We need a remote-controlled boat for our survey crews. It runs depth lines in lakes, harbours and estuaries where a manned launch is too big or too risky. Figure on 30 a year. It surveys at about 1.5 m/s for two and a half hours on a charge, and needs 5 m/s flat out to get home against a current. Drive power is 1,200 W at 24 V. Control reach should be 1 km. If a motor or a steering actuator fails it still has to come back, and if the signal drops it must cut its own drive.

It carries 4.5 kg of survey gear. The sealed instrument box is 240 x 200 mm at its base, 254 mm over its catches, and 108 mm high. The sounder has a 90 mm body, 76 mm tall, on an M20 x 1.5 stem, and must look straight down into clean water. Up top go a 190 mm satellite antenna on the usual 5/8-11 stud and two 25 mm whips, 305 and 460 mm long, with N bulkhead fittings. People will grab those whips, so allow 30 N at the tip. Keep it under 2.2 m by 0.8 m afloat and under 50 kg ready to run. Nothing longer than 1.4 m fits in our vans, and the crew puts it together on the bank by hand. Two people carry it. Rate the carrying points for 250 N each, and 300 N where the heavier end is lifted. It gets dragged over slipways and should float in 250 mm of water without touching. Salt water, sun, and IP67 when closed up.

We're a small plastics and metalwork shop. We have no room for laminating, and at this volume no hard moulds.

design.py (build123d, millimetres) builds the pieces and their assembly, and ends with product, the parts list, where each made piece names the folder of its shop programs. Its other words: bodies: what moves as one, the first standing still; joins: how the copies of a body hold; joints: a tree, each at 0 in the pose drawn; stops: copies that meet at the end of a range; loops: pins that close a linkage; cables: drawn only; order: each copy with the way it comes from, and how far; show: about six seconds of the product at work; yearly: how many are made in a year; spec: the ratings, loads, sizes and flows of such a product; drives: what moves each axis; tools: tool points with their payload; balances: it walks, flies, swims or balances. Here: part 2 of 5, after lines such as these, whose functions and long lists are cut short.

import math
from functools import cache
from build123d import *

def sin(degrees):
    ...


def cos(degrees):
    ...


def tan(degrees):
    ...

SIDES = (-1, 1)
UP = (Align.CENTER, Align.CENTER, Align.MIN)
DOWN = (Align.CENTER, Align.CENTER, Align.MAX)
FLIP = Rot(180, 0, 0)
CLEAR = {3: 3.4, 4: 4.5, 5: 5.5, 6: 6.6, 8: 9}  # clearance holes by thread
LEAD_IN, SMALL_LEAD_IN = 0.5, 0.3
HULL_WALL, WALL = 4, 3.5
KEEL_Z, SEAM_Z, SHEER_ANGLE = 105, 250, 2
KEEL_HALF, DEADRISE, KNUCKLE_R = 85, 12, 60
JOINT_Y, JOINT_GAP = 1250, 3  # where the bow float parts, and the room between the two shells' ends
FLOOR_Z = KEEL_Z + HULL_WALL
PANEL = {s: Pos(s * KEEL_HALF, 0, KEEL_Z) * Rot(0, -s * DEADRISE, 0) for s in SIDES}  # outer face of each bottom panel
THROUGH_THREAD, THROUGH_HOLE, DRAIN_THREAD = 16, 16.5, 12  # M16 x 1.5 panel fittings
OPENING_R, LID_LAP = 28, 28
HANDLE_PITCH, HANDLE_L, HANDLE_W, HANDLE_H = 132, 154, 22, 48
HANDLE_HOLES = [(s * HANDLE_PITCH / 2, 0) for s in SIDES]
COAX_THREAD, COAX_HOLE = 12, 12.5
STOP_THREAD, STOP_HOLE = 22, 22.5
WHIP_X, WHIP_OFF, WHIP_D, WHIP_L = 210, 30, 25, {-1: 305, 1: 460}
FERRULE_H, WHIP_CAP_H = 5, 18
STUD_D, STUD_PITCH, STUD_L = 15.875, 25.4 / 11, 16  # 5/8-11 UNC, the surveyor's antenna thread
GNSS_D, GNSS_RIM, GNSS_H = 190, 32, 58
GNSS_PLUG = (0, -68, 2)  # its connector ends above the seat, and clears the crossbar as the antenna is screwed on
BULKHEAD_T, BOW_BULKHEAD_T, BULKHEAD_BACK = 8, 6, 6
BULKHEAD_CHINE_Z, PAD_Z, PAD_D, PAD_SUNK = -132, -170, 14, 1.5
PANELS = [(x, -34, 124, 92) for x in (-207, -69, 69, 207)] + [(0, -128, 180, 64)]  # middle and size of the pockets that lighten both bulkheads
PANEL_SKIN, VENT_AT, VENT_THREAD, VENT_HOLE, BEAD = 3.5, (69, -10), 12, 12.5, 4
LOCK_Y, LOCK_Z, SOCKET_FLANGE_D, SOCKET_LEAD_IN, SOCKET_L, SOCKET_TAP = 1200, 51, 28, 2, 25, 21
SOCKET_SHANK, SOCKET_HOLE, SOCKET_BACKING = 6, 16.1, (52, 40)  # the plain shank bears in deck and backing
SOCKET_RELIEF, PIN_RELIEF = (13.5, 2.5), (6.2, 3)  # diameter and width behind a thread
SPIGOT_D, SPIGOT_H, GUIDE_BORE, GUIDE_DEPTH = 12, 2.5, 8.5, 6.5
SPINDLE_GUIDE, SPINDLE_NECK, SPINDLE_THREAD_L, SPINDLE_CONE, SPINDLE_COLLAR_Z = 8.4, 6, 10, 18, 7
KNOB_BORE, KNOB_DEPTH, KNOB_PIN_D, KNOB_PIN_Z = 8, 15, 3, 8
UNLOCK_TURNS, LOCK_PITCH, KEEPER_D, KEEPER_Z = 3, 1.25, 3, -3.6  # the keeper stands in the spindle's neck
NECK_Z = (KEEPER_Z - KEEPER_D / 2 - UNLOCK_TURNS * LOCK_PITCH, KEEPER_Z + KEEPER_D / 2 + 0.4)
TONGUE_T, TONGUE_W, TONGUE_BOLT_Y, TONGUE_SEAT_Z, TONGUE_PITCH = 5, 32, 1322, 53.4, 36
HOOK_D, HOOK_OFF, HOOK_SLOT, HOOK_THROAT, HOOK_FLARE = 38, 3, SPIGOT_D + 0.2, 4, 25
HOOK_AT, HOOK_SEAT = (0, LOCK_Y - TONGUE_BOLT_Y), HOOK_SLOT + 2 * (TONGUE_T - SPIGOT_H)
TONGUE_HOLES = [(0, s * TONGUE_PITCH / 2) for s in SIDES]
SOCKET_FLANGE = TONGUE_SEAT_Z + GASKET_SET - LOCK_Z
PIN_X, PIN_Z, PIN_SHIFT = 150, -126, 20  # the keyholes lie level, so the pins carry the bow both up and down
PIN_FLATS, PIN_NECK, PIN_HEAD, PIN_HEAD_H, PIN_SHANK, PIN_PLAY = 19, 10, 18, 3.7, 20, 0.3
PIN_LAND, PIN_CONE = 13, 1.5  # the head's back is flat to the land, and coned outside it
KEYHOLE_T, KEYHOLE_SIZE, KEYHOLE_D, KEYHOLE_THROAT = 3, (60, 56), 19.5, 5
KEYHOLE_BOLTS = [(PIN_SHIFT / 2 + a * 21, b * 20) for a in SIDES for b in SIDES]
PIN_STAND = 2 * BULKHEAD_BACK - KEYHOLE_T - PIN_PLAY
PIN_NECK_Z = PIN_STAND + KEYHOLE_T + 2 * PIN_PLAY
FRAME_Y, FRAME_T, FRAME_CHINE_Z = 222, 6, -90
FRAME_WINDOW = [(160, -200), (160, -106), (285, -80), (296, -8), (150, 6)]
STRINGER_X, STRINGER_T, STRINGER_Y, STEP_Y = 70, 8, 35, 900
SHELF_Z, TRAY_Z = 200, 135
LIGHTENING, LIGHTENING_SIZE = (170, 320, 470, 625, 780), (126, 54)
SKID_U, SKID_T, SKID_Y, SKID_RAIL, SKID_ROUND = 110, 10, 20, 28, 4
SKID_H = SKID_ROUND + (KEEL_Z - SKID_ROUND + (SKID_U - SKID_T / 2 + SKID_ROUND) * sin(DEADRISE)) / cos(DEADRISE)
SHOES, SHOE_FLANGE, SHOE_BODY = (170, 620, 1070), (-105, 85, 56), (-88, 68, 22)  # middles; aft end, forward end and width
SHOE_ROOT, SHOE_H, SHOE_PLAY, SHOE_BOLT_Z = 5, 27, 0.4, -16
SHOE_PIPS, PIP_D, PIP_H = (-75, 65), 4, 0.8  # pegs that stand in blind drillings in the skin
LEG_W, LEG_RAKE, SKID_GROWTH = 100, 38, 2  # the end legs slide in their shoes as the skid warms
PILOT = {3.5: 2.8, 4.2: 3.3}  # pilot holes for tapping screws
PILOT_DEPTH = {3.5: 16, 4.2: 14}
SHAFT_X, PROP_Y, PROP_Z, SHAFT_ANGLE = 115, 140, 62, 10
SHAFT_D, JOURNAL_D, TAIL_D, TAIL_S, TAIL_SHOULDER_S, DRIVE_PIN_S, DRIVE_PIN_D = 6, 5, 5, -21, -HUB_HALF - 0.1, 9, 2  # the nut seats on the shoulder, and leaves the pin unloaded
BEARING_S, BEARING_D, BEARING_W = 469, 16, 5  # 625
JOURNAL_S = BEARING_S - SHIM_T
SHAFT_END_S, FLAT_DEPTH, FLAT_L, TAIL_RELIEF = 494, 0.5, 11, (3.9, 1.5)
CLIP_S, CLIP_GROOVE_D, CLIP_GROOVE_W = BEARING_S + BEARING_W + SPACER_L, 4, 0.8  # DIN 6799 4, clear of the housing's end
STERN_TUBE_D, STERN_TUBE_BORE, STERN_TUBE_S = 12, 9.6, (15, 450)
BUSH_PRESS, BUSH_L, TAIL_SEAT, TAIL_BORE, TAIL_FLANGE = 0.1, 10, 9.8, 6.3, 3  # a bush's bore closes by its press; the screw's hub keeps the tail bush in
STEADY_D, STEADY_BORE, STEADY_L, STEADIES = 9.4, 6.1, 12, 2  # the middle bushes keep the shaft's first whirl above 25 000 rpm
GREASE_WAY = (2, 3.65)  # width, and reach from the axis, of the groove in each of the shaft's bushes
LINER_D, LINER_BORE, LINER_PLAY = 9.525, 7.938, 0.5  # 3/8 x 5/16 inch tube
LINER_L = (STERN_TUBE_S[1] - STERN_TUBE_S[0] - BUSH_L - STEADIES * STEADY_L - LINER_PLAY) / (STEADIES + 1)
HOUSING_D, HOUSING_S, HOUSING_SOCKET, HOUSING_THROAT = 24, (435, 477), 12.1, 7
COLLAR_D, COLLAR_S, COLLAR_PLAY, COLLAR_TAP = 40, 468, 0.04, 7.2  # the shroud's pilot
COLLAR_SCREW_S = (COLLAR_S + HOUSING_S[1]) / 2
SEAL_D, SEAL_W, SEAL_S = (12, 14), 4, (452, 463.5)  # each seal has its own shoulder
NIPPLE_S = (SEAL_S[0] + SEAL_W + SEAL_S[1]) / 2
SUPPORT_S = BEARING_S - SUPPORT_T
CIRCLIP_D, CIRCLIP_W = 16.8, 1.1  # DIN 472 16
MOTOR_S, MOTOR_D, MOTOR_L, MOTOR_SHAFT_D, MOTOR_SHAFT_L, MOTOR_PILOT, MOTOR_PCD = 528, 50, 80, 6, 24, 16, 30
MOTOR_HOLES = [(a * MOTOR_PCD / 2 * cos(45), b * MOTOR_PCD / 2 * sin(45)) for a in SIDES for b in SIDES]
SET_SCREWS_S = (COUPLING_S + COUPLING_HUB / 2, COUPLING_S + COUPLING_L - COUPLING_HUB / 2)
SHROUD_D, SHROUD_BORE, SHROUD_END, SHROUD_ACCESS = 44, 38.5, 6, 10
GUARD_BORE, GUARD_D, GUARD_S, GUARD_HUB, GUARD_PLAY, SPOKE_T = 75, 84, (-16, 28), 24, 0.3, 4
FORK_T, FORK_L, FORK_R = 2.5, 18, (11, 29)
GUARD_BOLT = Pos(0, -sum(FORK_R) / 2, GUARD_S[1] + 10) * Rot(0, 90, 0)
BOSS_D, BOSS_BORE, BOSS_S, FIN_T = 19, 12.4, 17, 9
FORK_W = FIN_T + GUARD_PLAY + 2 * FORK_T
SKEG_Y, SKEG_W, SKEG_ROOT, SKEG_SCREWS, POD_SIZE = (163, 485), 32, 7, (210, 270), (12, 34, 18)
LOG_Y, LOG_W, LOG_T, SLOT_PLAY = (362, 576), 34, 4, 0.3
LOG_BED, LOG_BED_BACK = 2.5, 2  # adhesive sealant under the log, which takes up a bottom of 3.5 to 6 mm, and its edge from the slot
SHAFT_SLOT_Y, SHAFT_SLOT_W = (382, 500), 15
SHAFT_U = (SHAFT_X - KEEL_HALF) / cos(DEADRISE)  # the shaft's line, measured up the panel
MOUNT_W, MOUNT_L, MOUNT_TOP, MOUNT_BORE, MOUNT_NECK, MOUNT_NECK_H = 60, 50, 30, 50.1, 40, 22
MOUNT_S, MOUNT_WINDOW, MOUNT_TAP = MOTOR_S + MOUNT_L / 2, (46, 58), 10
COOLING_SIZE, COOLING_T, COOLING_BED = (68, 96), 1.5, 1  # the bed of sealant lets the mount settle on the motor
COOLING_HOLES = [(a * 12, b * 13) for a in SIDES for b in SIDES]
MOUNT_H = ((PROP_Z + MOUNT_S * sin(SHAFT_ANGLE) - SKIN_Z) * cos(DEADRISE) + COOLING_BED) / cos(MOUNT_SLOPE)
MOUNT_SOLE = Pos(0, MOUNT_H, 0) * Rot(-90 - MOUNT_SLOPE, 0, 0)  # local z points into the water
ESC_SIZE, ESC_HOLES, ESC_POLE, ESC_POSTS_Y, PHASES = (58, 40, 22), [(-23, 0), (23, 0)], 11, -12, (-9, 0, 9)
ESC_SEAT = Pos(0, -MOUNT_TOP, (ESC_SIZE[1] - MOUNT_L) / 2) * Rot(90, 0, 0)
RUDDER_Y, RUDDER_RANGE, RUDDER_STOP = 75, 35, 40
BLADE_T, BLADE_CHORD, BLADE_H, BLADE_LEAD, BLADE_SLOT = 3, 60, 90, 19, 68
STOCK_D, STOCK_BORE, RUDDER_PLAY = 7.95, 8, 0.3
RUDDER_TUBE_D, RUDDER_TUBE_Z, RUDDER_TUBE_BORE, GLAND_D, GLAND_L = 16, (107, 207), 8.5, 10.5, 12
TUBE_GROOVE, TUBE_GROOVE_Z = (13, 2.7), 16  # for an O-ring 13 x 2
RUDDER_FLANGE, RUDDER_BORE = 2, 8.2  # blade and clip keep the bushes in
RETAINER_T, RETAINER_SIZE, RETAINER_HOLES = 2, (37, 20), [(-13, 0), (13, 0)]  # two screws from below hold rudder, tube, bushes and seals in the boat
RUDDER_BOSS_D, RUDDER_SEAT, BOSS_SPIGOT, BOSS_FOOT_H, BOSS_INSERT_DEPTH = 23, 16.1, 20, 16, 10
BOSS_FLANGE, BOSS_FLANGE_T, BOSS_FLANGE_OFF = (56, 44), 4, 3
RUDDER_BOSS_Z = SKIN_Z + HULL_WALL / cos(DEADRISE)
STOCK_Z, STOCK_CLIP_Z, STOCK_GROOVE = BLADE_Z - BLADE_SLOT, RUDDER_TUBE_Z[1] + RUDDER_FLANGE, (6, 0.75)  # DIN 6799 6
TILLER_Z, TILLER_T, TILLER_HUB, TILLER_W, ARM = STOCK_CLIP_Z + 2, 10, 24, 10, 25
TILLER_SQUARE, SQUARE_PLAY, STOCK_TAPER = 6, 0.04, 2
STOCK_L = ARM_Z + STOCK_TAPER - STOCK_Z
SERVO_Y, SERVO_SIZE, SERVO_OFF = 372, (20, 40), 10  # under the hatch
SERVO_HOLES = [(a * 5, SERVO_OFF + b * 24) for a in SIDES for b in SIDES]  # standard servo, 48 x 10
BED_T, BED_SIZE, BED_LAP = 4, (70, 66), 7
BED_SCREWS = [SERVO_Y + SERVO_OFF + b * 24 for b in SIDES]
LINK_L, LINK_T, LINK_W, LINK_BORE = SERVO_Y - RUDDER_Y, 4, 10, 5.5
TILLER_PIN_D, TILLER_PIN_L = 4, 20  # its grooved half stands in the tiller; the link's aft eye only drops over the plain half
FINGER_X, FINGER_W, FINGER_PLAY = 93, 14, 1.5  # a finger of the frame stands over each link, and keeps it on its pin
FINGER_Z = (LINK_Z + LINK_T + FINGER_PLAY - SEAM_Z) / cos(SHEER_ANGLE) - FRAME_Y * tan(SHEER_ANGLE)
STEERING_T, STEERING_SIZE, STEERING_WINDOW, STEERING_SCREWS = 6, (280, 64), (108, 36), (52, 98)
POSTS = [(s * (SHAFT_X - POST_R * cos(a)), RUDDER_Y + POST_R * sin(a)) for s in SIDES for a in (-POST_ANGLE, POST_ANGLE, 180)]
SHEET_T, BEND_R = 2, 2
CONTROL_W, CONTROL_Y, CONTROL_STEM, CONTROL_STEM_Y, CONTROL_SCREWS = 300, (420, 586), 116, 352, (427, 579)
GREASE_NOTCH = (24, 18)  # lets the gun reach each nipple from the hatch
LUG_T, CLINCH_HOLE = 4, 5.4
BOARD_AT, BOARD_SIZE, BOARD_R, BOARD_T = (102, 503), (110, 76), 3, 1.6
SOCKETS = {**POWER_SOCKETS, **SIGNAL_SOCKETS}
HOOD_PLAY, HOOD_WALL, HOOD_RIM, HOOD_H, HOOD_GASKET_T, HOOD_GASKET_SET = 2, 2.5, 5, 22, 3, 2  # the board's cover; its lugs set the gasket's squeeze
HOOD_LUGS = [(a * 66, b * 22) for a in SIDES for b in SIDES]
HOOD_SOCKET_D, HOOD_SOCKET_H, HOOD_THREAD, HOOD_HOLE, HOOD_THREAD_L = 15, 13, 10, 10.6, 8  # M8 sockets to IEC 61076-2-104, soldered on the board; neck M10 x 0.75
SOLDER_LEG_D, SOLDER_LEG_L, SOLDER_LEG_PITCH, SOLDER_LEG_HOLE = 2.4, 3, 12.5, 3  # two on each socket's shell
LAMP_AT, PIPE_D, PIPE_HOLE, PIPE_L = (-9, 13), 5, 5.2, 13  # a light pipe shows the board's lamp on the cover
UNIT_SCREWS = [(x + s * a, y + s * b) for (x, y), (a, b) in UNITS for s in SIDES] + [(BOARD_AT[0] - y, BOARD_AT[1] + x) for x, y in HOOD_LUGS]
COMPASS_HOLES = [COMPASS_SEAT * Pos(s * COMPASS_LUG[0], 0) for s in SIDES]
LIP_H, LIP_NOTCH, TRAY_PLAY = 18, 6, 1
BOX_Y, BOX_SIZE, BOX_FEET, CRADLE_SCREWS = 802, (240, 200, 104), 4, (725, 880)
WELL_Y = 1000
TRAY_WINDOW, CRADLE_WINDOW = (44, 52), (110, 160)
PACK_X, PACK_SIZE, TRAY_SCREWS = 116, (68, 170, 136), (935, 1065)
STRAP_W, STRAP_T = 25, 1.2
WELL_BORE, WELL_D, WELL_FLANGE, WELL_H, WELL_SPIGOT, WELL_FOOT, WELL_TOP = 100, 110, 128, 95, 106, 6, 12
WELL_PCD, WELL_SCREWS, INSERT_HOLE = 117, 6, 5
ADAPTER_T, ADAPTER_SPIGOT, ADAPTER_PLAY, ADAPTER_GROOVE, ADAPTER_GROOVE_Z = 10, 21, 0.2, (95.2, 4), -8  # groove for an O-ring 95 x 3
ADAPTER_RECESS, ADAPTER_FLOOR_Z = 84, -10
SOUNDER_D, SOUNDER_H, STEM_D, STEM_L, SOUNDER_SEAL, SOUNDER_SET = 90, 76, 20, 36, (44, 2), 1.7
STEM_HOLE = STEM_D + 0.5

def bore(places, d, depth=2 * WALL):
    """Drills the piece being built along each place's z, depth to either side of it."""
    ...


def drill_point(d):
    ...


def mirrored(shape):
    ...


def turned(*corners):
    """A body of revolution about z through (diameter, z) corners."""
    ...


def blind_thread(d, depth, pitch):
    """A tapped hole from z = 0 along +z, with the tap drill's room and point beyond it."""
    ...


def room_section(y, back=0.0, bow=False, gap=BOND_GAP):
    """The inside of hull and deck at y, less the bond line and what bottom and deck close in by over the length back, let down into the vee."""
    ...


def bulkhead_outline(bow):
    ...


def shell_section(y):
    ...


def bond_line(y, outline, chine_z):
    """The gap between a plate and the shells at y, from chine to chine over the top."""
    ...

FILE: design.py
def keyhole_places():
    return [Pos(s * PIN_X, PIN_Z) for s in SIDES]


def keyhole_pocket():
    """A pocket's end stops the pin's head in line with the keyhole's eye."""
    with BuildSketch() as pockets:
        with Locations(*[p * Pos((PIN_SHIFT - KEYHOLE_D + PIN_HEAD) / 2, 0) for p in keyhole_places()]):
            SlotCenterToCenter(PIN_SHIFT, KEYHOLE_D)
    return pockets.sketch


def bulkhead_panels():
    with BuildSketch() as panels:
        for x, y, width, height in PANELS:
            with Locations((x, y)):
                RectangleRounded(width, height, 10)
    return panels.sketch


def vent_place(bow):
    return Pos(VENT_AT[0] if bow else -VENT_AT[0], VENT_AT[1])


def make_bulkhead():
    """Closes the hull at the bow joint; two blind pockets take the pins' heads"""
    with BuildPart() as bulkhead:
        extrude(bulkhead_outline(False), amount=BULKHEAD_T, dir=(0, 0, 1))
        extrude(keyhole_pocket(), amount=BULKHEAD_T - PANEL_SKIN, mode=Mode.SUBTRACT)
        extrude(bulkhead_panels(), amount=BULKHEAD_T - PANEL_SKIN, mode=Mode.SUBTRACT)
        bore([p * Pos(*b) for p in keyhole_places() for b in KEYHOLE_BOLTS], CLEAR[5], BULKHEAD_T)
        bore([vent_place(False)], VENT_HOLE, BULKHEAD_T)
    return bulkhead.part


def make_bow_bulkhead():
    with BuildPart() as bulkhead:
        extrude(bulkhead_outline(True), amount=BOW_BULKHEAD_T, dir=(0, 0, 1))
        extrude(Pos(0, 0, PANEL_SKIN) * bulkhead_panels(), amount=BOW_BULKHEAD_T, mode=Mode.SUBTRACT)
        bore(keyhole_places(), CLEAR[8], BULKHEAD_T)
        bore([vent_place(True)], VENT_HOLE, BULKHEAD_T)
        bore([Pos(0, PAD_Z, BOW_BULKHEAD_T)], PAD_D + 0.2, PAD_SUNK)
    return bulkhead.part


def make_bow_pad():
    """Low on the bow's bulkhead; it meets the hull's, and keeps the nose up while the tongue finds its spigot"""
    with BuildPart() as pad:
        Cylinder(PAD_D / 2, PAD_SUNK + 2 * BULKHEAD_BACK - PIN_PLAY, align=UP)
    return pad.part


def make_sealant(bow=False):
    """A bulkhead's bond line, and a bead round its outer face; it also stops the groove behind the hull's flange"""
    y, out, t = (JOINT_Y + BULKHEAD_BACK, 1, BOW_BULKHEAD_T) if bow else (JOINT_Y - BULKHEAD_BACK, -1, BULKHEAD_T)
    with BuildPart() as bead:
        with BuildSketch():
            add(shell_section(y))
            add(room_section(y, gap=BEAD), mode=Mode.SUBTRACT)
        extrude(amount=BEAD, dir=(0, 0, out), clean=False)
        extrude(bond_line(y, bulkhead_outline(bow), BULKHEAD_CHINE_Z), amount=t, dir=(0, 0, -out), clean=False)
    return bead.part


def make_frame():
    """Carries the deck beside the arch's feet, and the compass; two fingers reach down over the steering links"""
    top = FRAME_WINDOW[-1][1]
    with BuildSketch() as window:
        Polygon(*FRAME_WINDOW, *[(-x, z) for x, z in FRAME_WINDOW[::-1]], align=None)
        fillet(window.vertices(), 20)
        with Locations(*[(s * FINGER_X, FINGER_Z) for s in SIDES]):
            Rectangle(FINGER_W, top - FINGER_Z, align=(Align.CENTER, Align.MIN), mode=Mode.SUBTRACT)
        fillet(window.vertices().filter_by_position(Axis.X, -FINGER_X - FINGER_W, FINGER_X + FINGER_W).filter_by_position(Axis.Y, top - 1, top + 1), 8)
    with BuildPart() as frame:
        extrude(room_section(FRAME_Y), amount=FRAME_T, dir=(0, 0, 1))
        extrude(window.sketch, amount=FRAME_T, dir=(0, 0, 1), mode=Mode.SUBTRACT)
        bore(COMPASS_HOLES, INSERT_HOLE, FRAME_T)
    return frame.part


def make_frame_sealant():
    """The frame's bond line"""
    with BuildPart() as bond:
        extrude(bond_line(FRAME_Y + FRAME_T / 2, room_section(FRAME_Y), FRAME_CHINE_Z), amount=FRAME_T, dir=(0, 0, 1), clean=False)
    return bond.part


def stringer_pilots():
    high, low = SHELF_Z - FLOOR_Z, TRAY_Z - FLOOR_Z
    return [(y, high) for y in (*STEERING_SCREWS, *BED_SCREWS, *CONTROL_SCREWS, *CRADLE_SCREWS)] + [(y, low) for y in TRAY_SCREWS]


def pilot_holes(spots, screw):
    """Blind holes down into the top edge of a plate that is drawn lying flat."""
    d, depth = PILOT[screw], PILOT_DEPTH[screw]
    hole = turned((0, 0), (d, 0), (d, depth), (0, depth + d / 2 * tan(31)))
    return [Pos(x, y, 0) * Rot(90, 0, 0) * hole for x, y in spots]


def make_stringer():
    """Drawn flat: x along the boat, y up from the floor; its forward end is the bulkhead's stop"""
    aft, high, low = STRINGER_Y, SHELF_Z - FLOOR_Z, TRAY_Z - FLOOR_Z
    fore = (JOINT_Y - BULKHEAD_BACK - BULKHEAD_T) / cos(SHEER_ANGLE) + (SEAM_Z - FLOOR_Z) * tan(SHEER_ANGLE)
    with BuildPart() as stringer:
        with BuildSketch() as side:
            Polygon((aft, 0), (fore, 0), (fore - low * tan(SHEER_ANGLE), low), (STEP_Y, low), (STEP_Y, high), (aft, high), align=None)
            fillet(side.vertices().sort_by_distance((STEP_Y, low))[0], 8)
            with Locations(*[(y, high / 2 - 4) for y in LIGHTENING]):
                SlotOverall(*LIGHTENING_SIZE, mode=Mode.SUBTRACT)
        extrude(amount=STRINGER_T / 2, both=True)
        add(pilot_holes(stringer_pilots(), 3.5), mode=Mode.SUBTRACT)
    return stringer.part


def skid_outline():
    """A runner on three raked legs, whose upright ends stand in the shoes."""
    top, mouth, rail, half = -SHOE_ROOT - SHOE_PLAY, -SHOE_H - 8, SKID_RAIL - SKID_H, LEG_W / 2
    rake = (mouth - rail) * tan(LEG_RAKE)
    legs = [corner for y in SHOES for corner in ((y - half - rake, rail), (y - half, mouth), (y - half, top), (y + half, top), (y + half, mouth), (y + half - rake, rail))]
    nose = (legs[-1][0] - SKID_RAIL * tan(LEG_RAKE), -SKID_H)
    with BuildSketch() as side:
        Polygon((SKID_Y, rail), (SKID_Y, -SKID_H), nose, *legs[-2::-1], align=None)
        fillet(side.vertices().sort_by_distance(nose)[0], 150)
        fillet(side.vertices().filter_by_position(Axis.Y, top - 1, top + 1) + side.vertices().group_by(Axis.X)[0], 8)
        fillet([side.vertices().sort_by_distance(corner)[0] for corner in legs[:-1] if corner[1] != top], 15)
    return side.sketch


def skid_holes():
    with BuildSketch() as holes:
        with Locations((SHOES[1], SHOE_BOLT_Z)):
            Circle(CLEAR[5] / 2)
        with Locations(*[(y, SHOE_BOLT_Z) for y in SHOES[::2]]):
            SlotCenterToCenter(2 * SKID_GROWTH, CLEAR[5])
    return holes.sketch


def make_skid():
    """Drawn flat: x along the boat, y up to the hull"""
    with BuildPart() as skid:
        extrude(skid_outline(), amount=SKID_T / 2, both=True)
        fillet(skid.edges().filter_by(Plane.XY), SKID_ROUND)
        extrude(skid_holes(), amount=SKID_T, both=True, mode=Mode.SUBTRACT)
    return skid.part


def make_skid_shoe():
    """Bonded to the bottom at z = 0, so that no screw of the skids passes through the skin"""
    with BuildPart() as shoe:
        loft([streamline(*SHOE_FLANGE), Pos(0, 0, -1.5) * streamline(*SHOE_FLANGE), Pos(0, 0, -SHOE_ROOT - 2) * streamline(*SHOE_BODY)], ruled=True)
        extrude(streamline(*SHOE_BODY), amount=SHOE_H, dir=(0, 0, -1))
        add([Pos(0, y) * FLIP * drill_point(PIP_D - SHOE_PLAY) for y in SHOE_PIPS])
        with Locations((0, 0, -SHOE_ROOT)):
            Box(SKID_T + SHOE_PLAY, LEG_W + 2 * SKID_GROWTH, SHOE_H, align=DOWN, mode=Mode.SUBTRACT)
        chamfer(shoe.faces().sort_by(Axis.Z)[0].inner_wires()[0].edges(), LEAD_IN)
        bore([Pos(0, 0, SHOE_BOLT_Z) * Rot(0, 90, 0)], CLEAR[5], SHOE_BODY[2])
    return shoe.part


# ---------------------------------------------------------------- Bow joint

def make_keyhole_plate():
    """The slot flares out to its eye, and leads the pin in."""
    slot, mouth = PIN_NECK / 2 + PIN_PLAY, KEYHOLE_D / 2 - 1
    with BuildPart() as plate:
        with BuildSketch():
            with Locations((PIN_SHIFT / 2, 0)):
                RectangleRounded(*KEYHOLE_SIZE, 6)
                SlotCenterToCenter(PIN_SHIFT, 2 * slot, mode=Mode.SUBTRACT)
            Polygon((KEYHOLE_THROAT, slot), (KEYHOLE_THROAT, -slot), (PIN_SHIFT - 4, -mouth), (PIN_SHIFT - 4, mouth), align=None, mode=Mode.SUBTRACT)
            with Locations((PIN_SHIFT, 0)):
                Circle(KEYHOLE_D / 2, mode=Mode.SUBTRACT)
            with Locations(*KEYHOLE_BOLTS):
                Circle(CLEAR[5] / 2, mode=Mode.SUBTRACT)
        extrude(amount=KEYHOLE_T)
    return plate.part


def make_bow_pin():
    """z = 0 bears on the bow's bulkhead; the head lies behind the keyhole plate, and its coned back draws the bow home."""
    c, neck, (root, relief) = LEAD_IN, PIN_NECK_Z, PIN_RELIEF
    with BuildPart() as pin:
        add(turned((0, -PIN_SHANK), (6, -PIN_SHANK), (8, 1 - PIN_SHANK), (8, -relief), (root, -relief), (root, 0), (PIN_NECK, 0),
                   (PIN_NECK, neck), (PIN_LAND, neck), (PIN_HEAD, neck + PIN_CONE), (PIN_HEAD, neck + PIN_CONE + c), (PIN_HEAD - 4, neck + PIN_HEAD_H), (0, neck + PIN_HEAD_H)))
        with BuildSketch():
            RegularPolygon(PIN_FLATS / 2, 6, major_radius=False)
        extrude(amount=PIN_STAND)
    return pin.part


def tongue_blank():
    """Its hook opens to port, and slides onto the socket's spigot as the pins slide home."""
    reach, half, mouth = -HOOK_AT[1], HOOK_SLOT / 2, HOOK_SLOT / 2 + (HOOK_D / 2 - HOOK_THROAT) * tan(HOOK_FLARE)
    with BuildSketch() as slot:
        Circle(half)
        Polygon((0, -half), (0, half), (-HOOK_THROAT, half), (-HOOK_D / 2, mouth), (-HOOK_D / 2, -mouth), (-HOOK_THROAT, -half), align=None)
    with BuildSketch() as blank:
        with Locations((0, (TONGUE_PITCH / 2 - reach) / 2)):
            SlotCenterToCenter(reach + TONGUE_PITCH / 2, TONGUE_W, rotation=90)
        with Locations((HOOK_OFF, -reach)):
            Circle(HOOK_D / 2)
        with Locations(*TONGUE_HOLES):
            Circle(CLEAR[5] / 2, mode=Mode.SUBTRACT)
        add(Pos(*HOOK_AT) * slot.sketch, mode=Mode.SUBTRACT)
        fillet(blank.vertices().filter_by_position(Axis.X, -TONGUE_W, -2 * HOOK_THROAT).filter_by_position(Axis.Y, -reach - mouth, -reach + mouth), 1.5)
    return blank.sketch


def make_tongue():
    """The spindle's cone seats in the top of the hook, and takes up its play."""
    with BuildPart() as tongue:
        extrude(tongue_blank(), amount=TONGUE_T)
        add(Pos(*HOOK_AT) * turned((0, SPIGOT_H), (HOOK_SLOT, SPIGOT_H), (HOOK_SEAT, TONGUE_T), (0, TONGUE_T)), mode=Mode.SUBTRACT)
    return tongue.part


def make_lock_socket():
    """A blind M8 nut in the deck, so that the lock lets no water in; z = 0 is the top of its flange, and the tongue rides up its chamfer."""
    c, small, (neck, relief), deck = SOCKET_LEAD_IN, SMALL_LEAD_IN, SOCKET_RELIEF, -SOCKET_FLANGE
    plain, end = deck - SOCKET_SHANK, deck - SOCKET_L
    with BuildPart() as socket:
        add(turned((0, end), (THROUGH_THREAD - 2.4, end), (THROUGH_THREAD, end + 1.2), (THROUGH_THREAD, plain - relief), (neck, plain - relief), (neck, plain), (THROUGH_THREAD, plain),
                   (THROUGH_THREAD, deck), (SOCKET_FLANGE_D, deck), (SOCKET_FLANGE_D, -c), (SOCKET_FLANGE_D - 2 * c, 0), (SPIGOT_D, 0), (SPIGOT_D, SPIGOT_H - small),
                   (SPIGOT_D - 2 * small, SPIGOT_H), (GUIDE_BORE + 2 * small, SPIGOT_H), (GUIDE_BORE, SPIGOT_H - small), (GUIDE_BORE, -GUIDE_DEPTH), (0, -GUIDE_DEPTH)))
        add(FLIP * blind_thread(8, SOCKET_TAP, LOCK_PITCH), mode=Mode.SUBTRACT)
        with Locations(Pos(0, 0, KEEPER_Z) * Rot(90, 0, 0)):
            Cylinder(KEEPER_D / 2, SOCKET_FLANGE_D, align=UP, mode=Mode.SUBTRACT)
    return socket.part


def make_lock_spindle():
    """Drawn tight, with z = 0 level with the top of the socket's flange; the keeper in its neck brakes it, and keeps it in the boat."""
    c, (low, high), tip, stem = LEAD_IN, NECK_Z, SPIGOT_H + SMALL_LEAD_IN, KNOB_BORE - 0.05
    end, top = low - SPINDLE_THREAD_L, SPINDLE_COLLAR_Z + KNOB_DEPTH - 1
    with BuildPart() as spindle:
        add(turned((0, end), (6, end), (8, end + 1), (8, low), (SPINDLE_NECK, low), (SPINDLE_NECK, high), (SPINDLE_GUIDE, high), (SPINDLE_GUIDE, tip), (HOOK_SLOT + 2 * SMALL_LEAD_IN, tip),
                   (SPINDLE_CONE, SPIGOT_H + (SPINDLE_CONE - HOOK_SLOT) / 2), (SPINDLE_CONE, SPINDLE_COLLAR_Z), (stem, SPINDLE_COLLAR_Z), (stem, top - c), (stem - 2 * c, top), (0, top)))
        bore([Pos(0, 0, SPINDLE_COLLAR_Z + KNOB_PIN_Z) * Rot(90, 0, 0)], KNOB_PIN_D, KNOB_BORE)
    return spindle.part


# ---------------------------------------------------------------- Drive line

def sleeve(outside, inside, length, lead_in=LEAD_IN, mouth=0.0):
    """A tube from z = 0 with its outer edges chamfered, and its mouths if asked."""
    with BuildPart() as tube:
        Cylinder(outside / 2, length, align=UP)
        if lead_in:
            chamfer(tube.edges().filter_by(GeomType.CIRCLE), lead_in)
        Cylinder(inside / 2, length, align=UP, mode=Mode.SUBTRACT)
        if mouth:
            chamfer(tube.edges().filter_by(GeomType.CIRCLE).group_by(SortBy.RADIUS)[0], mouth)
    return tube.part


def hull_side(inside):
    """All that lies on the wet side of the starboard bottom panel, or on its dry side above the log's bed, as seen from the screw's middle."""
    with BuildPart() as room:
        with Locations(Pos(-SHAFT_X, -PROP_Y, -PROP_Z) * PANEL[1] * Pos(0, 0, HULL_WALL + LOG_BED if inside else 0)):
            Box(400, 2 * JOINT_Y, 200, align=UP if inside else DOWN)
    return room.part


def panel_plane(offset):
    """The starboard panel's plane through the shaft's line, as seen from the screw's middle; y runs from the transom."""
    return Plane(Pos(-SHAFT_X, -PROP_Y, -PROP_Z) * PANEL[1] * Pos(SHAFT_U, 0, offset))


def shaft_plane(s):
    return Plane(Rot(SHAFT_ANGLE - 90, 0, 0) * Pos(0, 0, s))


def streamline(aft, fore, width):
    """A plan that is round at its forward end and tapers aft."""
    with BuildSketch() as plan:
        Polygon((-width / 6, aft), (width / 6, aft), (width / 2, aft + 1.5 * width), (width / 2, fore), (-width / 2, fore), (-width / 2, aft + 1.5 * width), align=None)
        fillet(plan.vertices().group_by(Axis.Y)[-1], 0.45 * width)
        fillet(plan.vertices().group_by(Axis.Y)[1], 2 * width)
    return plan.sketch


def make_starboard_skeg():
    """Root, fin and boss for the stern tube in one, with a pod round each screw; the origin is the middle of the screw."""
    fin_s, far, (pod_w, pod_l, pod_h) = GUARD_S[1], SKEG_Y[1] - PROP_Y, POD_SIZE
    screws = [panel_plane(0).location * Pos(0, y) for y in SKEG_SCREWS]
    with BuildPart() as skeg:
        with BuildSketch(shaft_plane(BOSS_S)):
            Circle(BOSS_D / 2)
        extrude(amount=far - BOSS_S)
        chamfer(skeg.edges().filter_by(GeomType.CIRCLE).sort_by(Axis.Y)[0], LEAD_IN)
        with BuildSketch(shaft_plane(fin_s)):
            Rectangle(FIN_T, GUARD_D, align=(Align.CENTER, Align.MAX))
        extrude(amount=far - fin_s)
        with BuildSketch(panel_plane(0)):
            add(streamline(*SKEG_Y, SKEG_W))
        with BuildSketch(panel_plane(-SKEG_ROOT)):
            add(streamline(SKEG_Y[0] + 2, SKEG_Y[1] - 4 * SKEG_ROOT, SKEG_W - 2 * SKEG_ROOT))
        loft(ruled=True)
        with BuildSketch(*screws):
            add(streamline(-0.7 * pod_l, 0.3 * pod_l, pod_w))
        extrude(amount=-pod_h)
        add(hull_side(False), mode=Mode.INTERSECT)
        with BuildSketch(shaft_plane(0)):
            Circle(BOSS_BORE / 2)
        extrude(amount=2 * far, mode=Mode.SUBTRACT)
        bore(screws, PILOT[4.2], PILOT_DEPTH[4.2])
        bore([shaft_plane(0).location * GUARD_BOLT], CLEAR[4], FIN_T)
    return skeg.part


def make_port_skeg():
    return mirrored(make_starboard_skeg())


def make_guard():
    """Slides onto the nose of the skeg's boss until its fork has the fin, and one screw holds it. z runs forward along the shaft, y down."""
    (aft, fore), (low, high), seat_d = GUARD_S, FORK_R, BOSS_D + GUARD_PLAY
    with BuildPart() as guard:
        with BuildSketch(Plane.XZ) as foil:
            Polygon((GUARD_BORE / 2, aft), (GUARD_BORE / 2 + 2, aft), (GUARD_D / 2, 0), (GUARD_D / 2, fore), (GUARD_BORE / 2, fore), align=None)
            fillet(foil.vertices().group_by(Axis.Y)[-1], 2)
        revolve(axis=Axis.Z)
        with BuildSketch(Plane.XY.offset(BOSS_S)):
            with PolarLocations((GUARD_BORE + BOSS_D) / 4, 3, 30):
                Rectangle((GUARD_BORE - BOSS_D) / 2 + 3, SPOKE_T)
        extrude(amount=fore - BOSS_S - 2)
        with BuildSketch(Plane.XY.offset(BOSS_S)):
            Circle(GUARD_HUB / 2)
        extrude(amount=fore - BOSS_S)
        with BuildSketch(Plane.XZ.offset(low)):
            half = [(SPOKE_T / 2, BOSS_S), (FORK_W / 2, fore - 2), (FORK_W / 2, fore + FORK_L - 2), (FORK_W / 2 - 1.5, fore + FORK_L), (FORK_W / 2 - FORK_T, fore + FORK_L - 1), (FORK_W / 2 - FORK_T, fore)]
            Polygon(*half, *[(-x, y) for x, y in half[::-1]], align=None)
        extrude(amount=high - low)
        bore([Pos(0, 0, fore)], seat_d, fore)
        bore([GUARD_BOLT], CLEAR[4], FORK_W)
    return guard.part


def log_sole():
    with BuildSketch() as sole:
        with Locations((0, sum(LOG_Y) / 2)):
            RectangleRounded(LOG_W, LOG_Y[1] - LOG_Y[0], 10)
    return sole.sketch


def make_log_bed():
    """The log floats in it until the stern tube, guided by the skeg, has set its height; so both bores take their line from the outside of the bottom."""
    with BuildPart() as bed:
        with BuildSketch():
            add(log_sole())
            with Locations((0, sum(SHAFT_SLOT_Y) / 2)):
                SlotOverall(SHAFT_SLOT_Y[1] - SHAFT_SLOT_Y[0] + 2 * LOG_BED_BACK, SHAFT_SLOT_W + 2 * LOG_BED_BACK, rotation=90, mode=Mode.SUBTRACT)
        extrude(amount=LOG_BED)
    return bed.part


def make_starboard_shaft_log():
    """Seals the stern tube's slot from inside; a plug under it stands in the slot's forward end, and its own end is the housing's stop. The origin is the middle of the screw."""
    start, end, c = LOG_Y[0] - PROP_Y + 10, HOUSING_S[0], LEAD_IN
    with BuildPart() as log:
        with BuildSketch(panel_plane(HULL_WALL + LOG_BED)):
            add(log_sole())
        extrude(amount=LOG_T)
        with BuildSketch(shaft_plane(start)):
            Circle(BOSS_D / 2 + 1)
            Rectangle(FIN_T, 30, align=(Align.CENTER, Align.MIN))
        extrude(amount=end - start - 8)
        with BuildSketch(shaft_plane(end - 8)):
            Circle(BOSS_D / 2 + 1)
        extrude(amount=8)
        add(hull_side(True), mode=Mode.INTERSECT)
        with Locations(Pos(0, SHAFT_SLOT_Y[1] - SHAFT_SLOT_W / 2 - PROP_Y, RUDDER_BOSS_Z - PROP_Z) * Rot(SHEER_ANGLE, 0, 0) * Pos(0, 0, LOG_BED / 2)):
            Cylinder(SHAFT_SLOT_W / 2 - SLOT_PLAY, HULL_WALL + LOG_BED + 0.6)
        add(shaft_plane(0) * turned((0, 0), (BOSS_BORE, 0), (BOSS_BORE, end - c), (BOSS_BORE + 2 * c, end), (0, end)), mode=Mode.SUBTRACT)
    return log.part


def make_port_shaft_log():
    return mirrored(make_starboard_shaft_log())


def make_stern_tube():
    c = SMALL_LEAD_IN
    with BuildPart() as tube:
        add(sleeve(STERN_TUBE_D, STERN_TUBE_BORE, STERN_TUBE_S[1] - STERN_TUBE_S[0], c, c))
        add(turned((0, 0), (TAIL_SEAT + 2 * c, 0), (TAIL_SEAT, c), (TAIL_SEAT, BUSH_L + 1), (0, BUSH_L + 1)), mode=Mode.SUBTRACT)
    return tube.part


def flanged_bush(seat_d, inside, flange_d, flange_t):
    """z = 0 bears on the end of its tube."""
    d, c = seat_d + BUSH_PRESS, SMALL_LEAD_IN
    return turned((inside + 2 * c, flange_t), (flange_d, flange_t), (flange_d, 0), (d, 0), (d, c - BUSH_L), (d - 2 * c, -BUSH_L), (inside + 2 * c, -BUSH_L), (inside, c - BUSH_L), (inside, flange_t - c))


def grease_way():
    with BuildPart() as way:
        Box(GREASE_WAY[1], GREASE_WAY[0], 3 * STEADY_L, align=(Align.MIN, Align.CENTER, Align.CENTER))
    return way.part


def make_tail_bush():
    with BuildPart() as bush:
        add(flanged_bush(TAIL_SEAT, TAIL_BORE, STERN_TUBE_D, TAIL_FLANGE))
        add(grease_way(), mode=Mode.SUBTRACT)
    return bush.part

def make_middle_bush():
    with BuildPart() as bush:
        add(sleeve(STEADY_D, STEADY_BORE, STEADY_L, SMALL_LEAD_IN, SMALL_LEAD_IN))
        add(grease_way(), mode=Mode.SUBTRACT)
    return bush.part


def make_shaft_liner():
    """Spaces the bushes in the stern tube; grease fills the room between it and the shaft."""
    return sleeve(LINER_D, LINER_BORE, LINER_L, 0)


def make_shaft():
    """The origin is the middle of the screw."""
    c, groove, root, relief = LEAD_IN, CLIP_S, TAIL_RELIEF[0], TAIL_SHOULDER_S - TAIL_RELIEF[1]
    with BuildPart() as shaft:
        add(turned((0, TAIL_S), (TAIL_D - 2 * c, TAIL_S), (TAIL_D, TAIL_S + c), (TAIL_D, relief), (root, relief), (root, TAIL_SHOULDER_S),
                   (SHAFT_D, TAIL_SHOULDER_S), (SHAFT_D, JOURNAL_S - 1), (SHAFT_D - 0.4, JOURNAL_S), (JOURNAL_D, JOURNAL_S), (JOURNAL_D, groove), (CLIP_GROOVE_D, groove),
                   (CLIP_GROOVE_D, groove + CLIP_GROOVE_W), (JOURNAL_D, groove + CLIP_GROOVE_W), (JOURNAL_D, SHAFT_END_S - c), (JOURNAL_D - 2 * c, SHAFT_END_S), (0, SHAFT_END_S)))
        bore([Pos(0, 0, DRIVE_PIN_S) * Rot(90, 0, 0)], DRIVE_PIN_D, SHAFT_D)
        with Locations((0, FLAT_DEPTH - JOURNAL_D / 2, SHAFT_END_S)):
            Box(SHAFT_D, SHAFT_D, FLAT_L, align=(Align.CENTER, Align.MAX, Align.MAX), mode=Mode.SUBTRACT)
    return shaft.part


def housing_ports():
    """Where grease nipple and shroud's screw go in, on top, and the relief valve, at the side; each with z pointing out."""
    nipple, screw = (Pos(0, -d / 2, s - HOUSING_S[0]) * Rot(90, 0, 0) for d, s in ((HOUSING_D, NIPPLE_S), (COLLAR_D, COLLAR_SCREW_S)))
    return nipple, screw, Rot(0, 0, 90) * nipple


def make_bearing_housing():
    """Bonded on the stern tube; two lip seals, a support ring and the thrust bearing go in from the forward end. Grease enters between the seals, and leaves by the relief valve."""
    c, (aft, fore), pilot, (small, large), (nipple, screw, relief) = LEAD_IN, HOUSING_S, COLLAR_D - COLLAR_PLAY, SEAL_D, housing_ports()
    tube, outer, inner, collar, support, groove, top = (s - aft for s in (STERN_TUBE_S[1], *SEAL_S, COLLAR_S, SUPPORT_S, BEARING_S + BEARING_W, fore))
    with BuildPart() as housing:
        add(turned((HOUSING_SOCKET + 2 * c, 0), (HOUSING_D - 6, 0), (HOUSING_D - 6, tube - 3), (HOUSING_D, tube), (HOUSING_D, collar), (pilot, collar), (pilot, top - c), (pilot - 2 * c, top),
                   (BEARING_D + 2 * c, top), (BEARING_D, top - c), (BEARING_D, groove + CIRCLIP_W), (CIRCLIP_D, groove + CIRCLIP_W), (CIRCLIP_D, groove), (BEARING_D, groove),
                   (BEARING_D, support), (large + c, support), (large, support - c), (large, inner), (small + c, inner), (small, inner - c), (small, outer), (HOUSING_THROAT, outer),
                   (HOUSING_THROAT, tube), (HOUSING_SOCKET, tube), (HOUSING_SOCKET, c)))
        bore([nipple, relief], 6, HOUSING_D / 2)
        add(screw * FLIP * blind_thread(4, COLLAR_TAP, 0.7), mode=Mode.SUBTRACT)
    return housing.part


def make_motor_mount():
    """The motor's can slides into its bore on heat paste. The origin is the middle of the bore; z runs forward along the shaft, y toward the sole."""
    c, end = 2 * LEAD_IN, MOUNT_L / 2
    with BuildPart() as mount:
        with Locations((0, -MOUNT_TOP, 0)):
            Box(MOUNT_W, MOUNT_TOP + 2 * MOUNT_H, MOUNT_L, align=(Align.CENTER, Align.MIN, Align.CENTER))
        split(bisect_by=Plane(MOUNT_SOLE), keep=Keep.BOTTOM)
        with Locations(MOUNT_SOLE), GridLocations(MOUNT_NECK + MOUNT_W, 0, 2, 1):
            Box(MOUNT_W, 2 * MOUNT_L, 2 * MOUNT_NECK_H, mode=Mode.SUBTRACT)
        add(turned((0, -end), (MOUNT_BORE, -end), (MOUNT_BORE, end - c), (MOUNT_BORE + 2 * c, end), (0, end)), mode=Mode.SUBTRACT)
        add([face * Pos(*p) * FLIP * blind_thread(4, MOUNT_TAP, 0.7) for face, holes in ((MOUNT_SOLE, COOLING_HOLES), (ESC_SEAT, ESC_HOLES)) for p in holes], mode=Mode.SUBTRACT)
    return mount.part


def make_cooling_plate():
    """Shuts the mount's window from outside, and gives the drive's heat to the water."""
    with BuildPart() as plate:
        with BuildSketch():
            RectangleRounded(*COOLING_SIZE, 16)
            with Locations(*COOLING_HOLES):
                Circle(CLEAR[4] / 2, mode=Mode.SUBTRACT)
        extrude(amount=COOLING_T)
    return plate.part


def make_cooling_sealant():
    with BuildPart() as bed:
        with BuildSketch():
            RectangleRounded(*COOLING_SIZE, 16)
            RectangleRounded(*MOUNT_WINDOW, 6, mode=Mode.SUBTRACT)
        extrude(amount=-COOLING_BED)
    return bed.part


def shroud_ports():
    """Diameter and place of the holes in its top: one for its screw, two to reach the coupling's set screws."""
    return [(d, Pos(0, -SHROUD_D / 2, s - MOTOR_S) * Rot(90, 0, 0)) for d, s in ((CLEAR[4], COLLAR_SCREW_S), *[(SHROUD_ACCESS, s) for s in SET_SCREWS_S])]


def make_coupling_shroud():
    """A bell, piloted on the motor's spigot and on the housing's collar, that holds the two shafts in line; z = 0 is the motor's face."""
    c, mouth, stop = LEAD_IN, COLLAR_S - MOTOR_S, HOUSING_S[1] - MOTOR_S
    with BuildPart() as shroud:
        add(turned((MOTOR_PILOT + 2 * c, 0), (SHROUD_D, 0), (SHROUD_D, mouth + c), (SHROUD_D - 2 * c, mouth), (COLLAR_D + 2 * c, mouth), (COLLAR_D, mouth + c), (COLLAR_D, stop),
                   (SHROUD_BORE, stop), (SHROUD_BORE, -SHROUD_END), (MOTOR_PILOT, -SHROUD_END), (MOTOR_PILOT, -c)))
        bore([Pos(*p) for p in MOTOR_HOLES], CLEAR[4], SHROUD_END)
        for d, place in shroud_ports():
            bore([place], d)
    return shroud.part


# ---------------------------------------------------------------- Steering

def make_rudder_blade():
    """Drawn flat: x forward from the stock, y up to the top edge; the stock is welded into the slot."""
    with BuildPart() as blade:
        with BuildSketch() as side:
            Polygon((BLADE_LEAD, 0), (BLADE_LEAD - BLADE_CHORD, 0), (BLADE_LEAD - BLADE_CHORD + 4, -BLADE_H), (BLADE_LEAD - 8, -BLADE_H), align=None)
            fillet(side.vertices().group_by(Axis.Y)[0], 10)
            fillet(side.vertices().group_by(Axis.Y)[-1], 3)
            Rectangle(STOCK_BORE + 0.1, BLADE_SLOT, align=(Align.CENTER, Align.MAX), mode=Mode.SUBTRACT)
        extrude(amount=BLADE_T / 2, both=True)
    return blade.part


def make_rudder_stock():
    """Its square, with a tapered end, finds the tiller from below."""
    c, (root, width), groove, shoulder = LEAD_IN, STOCK_GROOVE, STOCK_CLIP_Z - STOCK_Z, TILLER_Z - STOCK_Z
    with BuildPart() as stock:
        add(turned((0, 0), (STOCK_D - 2 * c, 0), (STOCK_D, c), (STOCK_D, groove), (root, groove), (root, groove + width), (STOCK_D, groove + width),
                   (STOCK_D, STOCK_L - STOCK_TAPER), (STOCK_D - 2 * STOCK_TAPER, STOCK_L), (0, STOCK_L)))
        with BuildSketch(Plane.XY.offset(shoulder)):
            Circle(STOCK_D)
            Rectangle(TILLER_SQUARE - SQUARE_PLAY, TILLER_SQUARE - SQUARE_PLAY, mode=Mode.SUBTRACT)
        extrude(amount=STOCK_L - shoulder, mode=Mode.SUBTRACT)
    return stock.part


def make_rudder_tube():
    """An O-ring and a bush go into each end, the lower bush through the retainer; the middle holds grease."""
    length, c = RUDDER_TUBE_Z[1] - RUDDER_TUBE_Z[0], LEAD_IN
    with BuildPart() as tube:
        add(sleeve(RUDDER_TUBE_D, RUDDER_TUBE_BORE, length))
        for end, depth in ((Pos(), GLAND_L - RETAINER_T), (Pos(0, 0, length) * FLIP, GLAND_L)):
            add(end * turned((0, 0), (GLAND_D + 2 * c, 0), (GLAND_D, c), (GLAND_D, depth), (0, depth)), mode=Mode.SUBTRACT)
        add(Pos(0, 0, TUBE_GROOVE_Z) * sleeve(RUDDER_BOSS_D, *TUBE_GROOVE, 0), mode=Mode.SUBTRACT)
    return tube.part


def make_rudder_retainer():
    with BuildPart() as plate:
        with BuildSketch():
            SlotOverall(*RETAINER_SIZE)
            Circle(GLAND_D / 2 + SMALL_LEAD_IN, mode=Mode.SUBTRACT)
            with Locations(*RETAINER_HOLES):
                Circle(CLEAR[4] / 2, mode=Mode.SUBTRACT)
        extrude(amount=RETAINER_T)
    return plate.part


def make_rudder_bush():
    return flanged_bush(GLAND_D, RUDDER_BORE, RUDDER_TUBE_D, RUDDER_FLANGE)


def make_rudder_boss():
    """Bonded into the bottom and the steering plate, and ends above the waterline; the rudder's tube slides in from below. z = 0 lies on the inside of the bottom."""
    c, (foot, neck, top) = LEAD_IN, (h - RUDDER_BOSS_Z for h in (RUDDER_TUBE_Z[0], SHELF_Z - 1, TILLER_Z - RUDDER_PLAY))
    with BuildPart() as boss:
        add(turned((0, BOSS_FLANGE_T - 1), (RUDDER_BOSS_D, BOSS_FLANGE_T - 1), (RUDDER_BOSS_D, neck - 3), (BOSS_SPIGOT, neck), (BOSS_SPIGOT, top - c), (BOSS_SPIGOT - 2 * c, top), (0, top)))
        with BuildSketch(Plane.XY.offset(foot)):
            SlotOverall(*RETAINER_SIZE)
        extrude(amount=BOSS_FOOT_H)
        with BuildSketch(Plane(Rot(0, -DEADRISE, 0))):
            with Locations((BOSS_FLANGE_OFF, 0)):
                RectangleRounded(*BOSS_FLANGE, 16)
        extrude(amount=BOSS_FLANGE_T)
        add(turned((0, foot), (RUDDER_SEAT + 2 * c, foot), (RUDDER_SEAT, foot + 2 * c), (RUDDER_SEAT, top), (0, top)), mode=Mode.SUBTRACT)
        bore([Pos(*p, foot) for p in RETAINER_HOLES], INSERT_HOLE, BOSS_INSERT_DEPTH)
    return boss.part


def tiller_outline():
    with BuildSketch() as plan:
        Circle(TILLER_HUB / 2)
        with Locations((0, ARM / 2)):
            SlotCenterToCenter(ARM, TILLER_W, rotation=90)
        fillet(plan.vertices().filter_by_position(Axis.Y, 1, TILLER_HUB / 2), 4)
    return plan.sketch


def make_tiller():
    """Broached for the stock's square, and drilled for its pin."""
    with BuildPart() as tiller:
        extrude(tiller_outline(), amount=TILLER_T / 2, both=True)
        Box(TILLER_SQUARE, TILLER_SQUARE, TILLER_T, mode=Mode.SUBTRACT)
        with Locations((0, 0, -TILLER_T / 2)):
            Cone(TILLER_SQUARE / 2 + LEAD_IN, 0, TILLER_SQUARE / 2 + LEAD_IN, align=UP, mode=Mode.SUBTRACT)
        bore([Pos(0, ARM)], TILLER_PIN_D, TILLER_T)
    return tiller.part


def make_link():
    """It carries the steering's wearing parts, and comes out forward once the screw at its servo, under the hatch, is undone."""
    with BuildPart() as link:
        with BuildSketch():
            SlotCenterToCenter(LINK_L, LINK_W)
            with GridLocations(LINK_L, 0, 2, 1):
                Circle(LINK_BORE / 2, mode=Mode.SUBTRACT)
        extrude(amount=LINK_T)
    return link.part


def on_stringers(ys):
    return [(s * STRINGER_X, y) for s in SIDES for y in ys]


def steering_plate_blank():
    with BuildSketch() as blank:
        with Locations((0, RUDDER_Y)):
            RectangleRounded(*STEERING_SIZE, 14)
            RectangleRounded(*STEERING_WINDOW, 8, mode=Mode.SUBTRACT)
        with Locations(*[(s * SHAFT_X, RUDDER_Y) for s in SIDES]):
            Circle(BOSS_SPIGOT / 2 + 0.15, mode=Mode.SUBTRACT)
        with Locations(*on_stringers(STEERING_SCREWS)):
            Circle(CLEAR[4] / 2, mode=Mode.SUBTRACT)
    return blank.sketch


def make_steering_plate():
    """Steadies the tops of the rudder bosses, and carries the tillers' stops."""
    with BuildPart() as plate:
        extrude(steering_plate_blank(), amount=STEERING_T)
        bore([Pos(*p) for p in POSTS], 5, STEERING_T)
    return plate.part


def servo_bed_blank():
    with BuildSketch() as blank:
        with Locations((STRINGER_X - SHAFT_X - BED_LAP + BED_SIZE[0] / 2, SERVO_OFF)):
            RectangleRounded(*BED_SIZE, 6)
        with Locations((0, SERVO_OFF)):
            Rectangle(SERVO_SIZE[0] + 1, SERVO_SIZE[1] + 0.6, mode=Mode.SUBTRACT)
        with Locations(*[(STRINGER_X - SHAFT_X, y - SERVO_Y) for y in BED_SCREWS]):
            Circle(CLEAR[4] / 2, mode=Mode.SUBTRACT)
    return blank.sketch


def make_servo_bed():
    """Screwed to its stringer; the origin lies on the servo's axis, and the port one is turned over."""
    with BuildPart() as bed:
        extrude(servo_bed_blank(), amount=BED_T)
        bore([Pos(*p) for p in SERVO_HOLES], 3)
    return bed.part


# ---------------------------------------------------------------- Control plate, trays and well

def make_control_plate():
    (aft, fore), half, stem = CONTROL_Y, CONTROL_W / 2, CONTROL_STEM / 2
    side = [(stem, CONTROL_STEM_Y), (stem, aft), (half, aft), (half, fore)]
    with BuildPart() as plate:
        with BuildSketch() as plan:
            Polygon(*side, *[(-x, y) for x, y in side[::-1]], align=None)
            fillet(plan.vertices().filter_by_position(Axis.Y, CONTROL_STEM_Y - 1, aft + 1), 5)
            fillet(plan.vertices().group_by(Axis.Y)[-1], OPENING_R - 4)
            with Locations(*[(s * SHAFT_X, fore) for s in SIDES]):
                SlotOverall(*GREASE_NOTCH, rotation=90, mode=Mode.SUBTRACT)
            for spots, d in ((on_stringers(CONTROL_SCREWS), CLEAR[4]), (UNIT_SCREWS, CLINCH_HOLE)):
                with Locations(*spots):
                    Circle(d / 2, mode=Mode.SUBTRACT)
        extrude(amount=SHEET_T)
    return plate.part


def make_control_board():
    """It hangs in its cover by its nine sockets."""
    with BuildPart() as board:
        with BuildSketch():
            RectangleRounded(*BOARD_SIZE, BOARD_R)
            with Locations(*SOCKETS.values()), GridLocations(SOLDER_LEG_PITCH, 0, 2, 1):
                Circle(SOLDER_LEG_HOLE / 2, mode=Mode.SUBTRACT)
        extrude(amount=BOARD_T)
    return board.part


def round_board(more):
    with BuildSketch() as outline:
        RectangleRounded(*(size + 2 * (HOOD_PLAY + more) for size in BOARD_SIZE), BOARD_R + HOOD_PLAY + more)
    return outline.sketch


def make_board_cover():
    """Seals the control board against the plate. The board's sockets stand through its roof, so no lead runs inside it."""
    with BuildPart() as hood:
        extrude(Pos(0, 0, HOOD_GASKET_SET) * round_board(HOOD_WALL), amount=HOOD_H - HOOD_GASKET_SET)
        fillet(hood.edges().group_by(Axis.Z)[-1], 1.5)
        extrude(Pos(0, 0, HOOD_GASKET_SET) * round_board(HOOD_RIM), amount=LUG_T - HOOD_GASKET_SET + 1)
        with BuildSketch():
            with Locations(*[(0, y) for _, y in HOOD_LUGS[:2]]):
                SlotCenterToCenter(2 * abs(HOOD_LUGS[0][0]), 12)
        extrude(amount=LUG_T)
        extrude(round_board(HOOD_RIM), amount=HOOD_GASKET_SET, mode=Mode.SUBTRACT)
        extrude(round_board(0), amount=HOOD_H - HOOD_WALL, mode=Mode.SUBTRACT)
        bore([Pos(*p, HOOD_H) for p in SOCKETS.values()], HOOD_HOLE)
        bore([Pos(*LAMP_AT, HOOD_H)], PIPE_HOLE)
        bore([Pos(*p) for p in HOOD_LUGS], CLEAR[4])
    return hood.part


def make_board_gasket():
    """Stuck to the plate, and drawn unsqueezed."""
    with BuildPart() as ring:
        extrude(round_board(HOOD_RIM - 0.5), amount=HOOD_GASKET_T)
        extrude(round_board(0), amount=HOOD_GASKET_T, mode=Mode.SUBTRACT)
    return ring.part


def tray_inside(battery):
    if battery:
        return 2 * PACK_X + PACK_SIZE[0] + TRAY_PLAY, PACK_SIZE[1] + TRAY_PLAY
    return BOX_SIZE[0] + TRAY_PLAY, BOX_SIZE[1] + TRAY_PLAY


def tray_cutouts(battery):
    with BuildSketch() as cutouts:
        with Locations(*on_stringers([y - WELL_Y for y in TRAY_SCREWS] if battery else [y - BOX_Y for y in CRADLE_SCREWS])):
            Circle(CLEAR[4] / 2)
        if battery:
            Circle(WELL_FLANGE / 2 + 2)
            with Locations(*[(s * (PACK_X - PACK_SIZE[0] / 2 - 1.5), 0) for s in SIDES]):
                SlotOverall(STRAP_W + 5, 4, rotation=90)
            with GridLocations(2 * PACK_X, PACK_SIZE[1] / 2, 2, 2):
                RectangleRounded(*TRAY_WINDOW, 8)
        else:
            RectangleRounded(*CRADLE_WINDOW, 15)
    return cutouts.sketch


def tray(battery):
    """A floor with four lips folded up; the corners are notched."""
    inside = tray_inside(battery)
    with BuildPart() as folded:
        for plane, width, length in ((Plane.XZ, *inside), (Plane.YZ, *inside[::-1])):
            with BuildSketch(plane):
                with Locations((0, LIP_H)):
                    RectangleRounded(width + 2 * SHEET_T, 2 * LIP_H, BEND_R + SHEET_T)
                    RectangleRounded(width, 2 * (LIP_H - SHEET_T), BEND_R, mode=Mode.SUBTRACT)
                    Rectangle(2 * width, LIP_H, align=(Align.CENTER, Align.MIN), mode=Mode.SUBTRACT)
            extrude(amount=length / 2 - LIP_NOTCH, both=True)
        extrude(tray_cutouts(battery), amount=SHEET_T, mode=Mode.SUBTRACT)
    return folded.part


def make_battery_tray():
    return tray(True)


def make_box_cradle():
    return tray(False)


def well_screw_spots():
    return [(WELL_PCD / 2 * cos(a), WELL_PCD / 2 * sin(a)) for a in range(30, 390, 360 // WELL_SCREWS)]


def make_well():
    """Open to the water below; its top lies above the waterline."""
    c, neck = 2 * LEAD_IN, WELL_H - WELL_TOP
    with BuildPart() as well:
        add(turned((WELL_BORE, -HULL_WALL), (WELL_SPIGOT - c, -HULL_WALL), (WELL_SPIGOT, c / 2 - HULL_WALL), (WELL_SPIGOT, 0), (WELL_FLANGE, 0), (WELL_FLANGE, WELL_FOOT), (WELL_D, WELL_FOOT),
                   (WELL_D, neck), (WELL_FLANGE, neck), (WELL_FLANGE, WELL_H), (WELL_BORE + 2 * c, WELL_H), (WELL_BORE, WELL_H - 2 * c)))
        with Locations(*[(*p, WELL_H) for p in well_screw_spots()]):
            Cylinder(INSERT_HOLE / 2, WELL_TOP, align=DOWN, mode=Mode.SUBTRACT)
    return well.part


def make_well_adapter():
    """Shuts the well and carries the transducer; another transducer takes another adapter."""
    c, d, (root, width), groove = 2 * LEAD_IN, WELL_BORE - ADAPTER_PLAY, ADAPTER_GROOVE, ADAPTER_GROOVE_Z
    with BuildPart() as adapter:
        add(turned((0, -ADAPTER_SPIGOT), (d - 2 * c, -ADAPTER_SPIGOT), (d, c - ADAPTER_SPIGOT), (d, groove - width), (root, groove - width), (root, groove), (d, groove), (d, 0),
                   (WELL_FLANGE, 0), (WELL_FLANGE, ADAPTER_T - c), (WELL_FLANGE - 2 * c, ADAPTER_T), (ADAPTER_RECESS, ADAPTER_T), (ADAPTER_RECESS, ADAPTER_FLOOR_Z), (0, ADAPTER_FLOOR_Z)))
        bore([Pos()], STEM_HOLE, ADAPTER_SPIGOT)
        bore([Pos(*p) for p in well_screw_spots()], CLEAR[4], ADAPTER_T)
    return adapter.part


def make_transducer_seal():
    return sleeve(SOUNDER_SEAL[0], STEM_HOLE, SOUNDER_SEAL[1], 0)


# ---------------------------------------------------------------- Bought fittings on deck

def make_handle():
    top, half = HANDLE_H, HANDLE_L / 2
    with BuildPart() as handle:
        with BuildSketch(Plane.XZ) as side:
            Polygon((-half, 0), (-half + 24, 0), (-half + 32, top - 12), (half - 32, top - 12), (half - 24, 0), (half, 0), (half, 8), (half - 20, top),
                    (-half + 20, top), (-half, 8), align=None)
            fillet(side.vertices().filter_by_position(Axis.Y, top - 13, top + 1), 10)
        extrude(amount=HANDLE_W / 2, both=True)
        fillet([e for e in handle.edges().filter_by(Plane.XZ) if e.center().Z > 1], 4)
        with Locations(*HANDLE_HOLES):
            Cylinder(3, 12, align=UP, mode=Mode.SUBTRACT)
    return handle.part


def make_whip(length):
    """Glass-fibre collinear antenna, standing on its shelf."""
    with BuildPart() as whip:
        with Locations((0, 0, FERRULE_H)):
            Cylinder(WHIP_D / 2, length - WHIP_CAP_H - FERRULE_H, align=UP)
    return whip.part


def make_whip_cap():
    with BuildPart() as cap:
        Cylinder(WHIP_D / 2 + 1, WHIP_CAP_H, align=DOWN)
        fillet(cap.edges().sort_by(Axis.Z)[-1], 5)
    return cap.part


def make_whip_base():
    """N bulkhead connector under the antenna, with the lead's plug on it; its 5/8-24 thread is drawn as M16"""
    return turned((0, FERRULE_H), (WHIP_D, FERRULE_H), (WHIP_D, 0), (THROUGH_THREAD, 0), (THROUGH_THREAD, -36), (10, -38), (10, -46), (0, -46))


def make_gnss_base():
    with BuildPart() as base:
        add(turned((0, STUD_L + 2), (STUD_D, STUD_L + 2), (STUD_D, 0), (52, 0), (60, 8), (90, 18), (GNSS_D - 10, GNSS_RIM - 6), (GNSS_D, GNSS_RIM - 4), (GNSS_D, GNSS_RIM), (0, GNSS_RIM)))
        with Locations(GNSS_PLUG):
            Cylinder(7, GNSS_RIM - 6, align=UP)
    return base.part


def make_gnss_dome():
    with BuildPart() as dome:
        with BuildSketch(Plane.XZ):
            with BuildLine():
                Spline((GNSS_D / 2 - 2, GNSS_RIM), (GNSS_D / 2 - 22, GNSS_RIM + 15), (0, GNSS_H), tangents=((-0.3, 1), (-1, 0)))
                Polyline((0, GNSS_H), (0, GNSS_RIM), (GNSS_D / 2 - 2, GNSS_RIM))
            make_face()
        revolve(axis=Axis.Z)
    return dome.part


def make_aerial():
    """The control radio's aerial on its conical foot."""
    return turned((0, -20), (COAX_THREAD, -20), (COAX_THREAD, 0), (38, 0), (38, 5), (20, 30), (7, 58), (4, 62), (4, 92), (2, 94), (0, 94))


def make_deck_connector():
    """Sealed TNC bulkhead with a plug on its outer side; its inch thread is drawn as M12"""
    with BuildPart() as connector:
        add(turned((0, -20), (COAX_THREAD, -20), (COAX_THREAD, 0), (12, 6), (15, 6), (15, 18), (10, 20), (8, 30), (0, 30)))
        with BuildSketch():
            RegularPolygon(9.5, 6, major_radius=False)
        extrude(amount=3)
    return connector.part


def make_stop_switch():
    """Latching mushroom switch; it is pressed to stop and twisted to release."""
    with BuildPart() as switch:
        add(turned((0, -34), (18, -34), (18, -18), (STOP_THREAD, -18), (STOP_THREAD, 0), (42, 0), (42, 6), (34, 10), (34, 16), (50, 18), (50, 27), (42, 34), (22, 38), (0, 39)))
    return switch.part
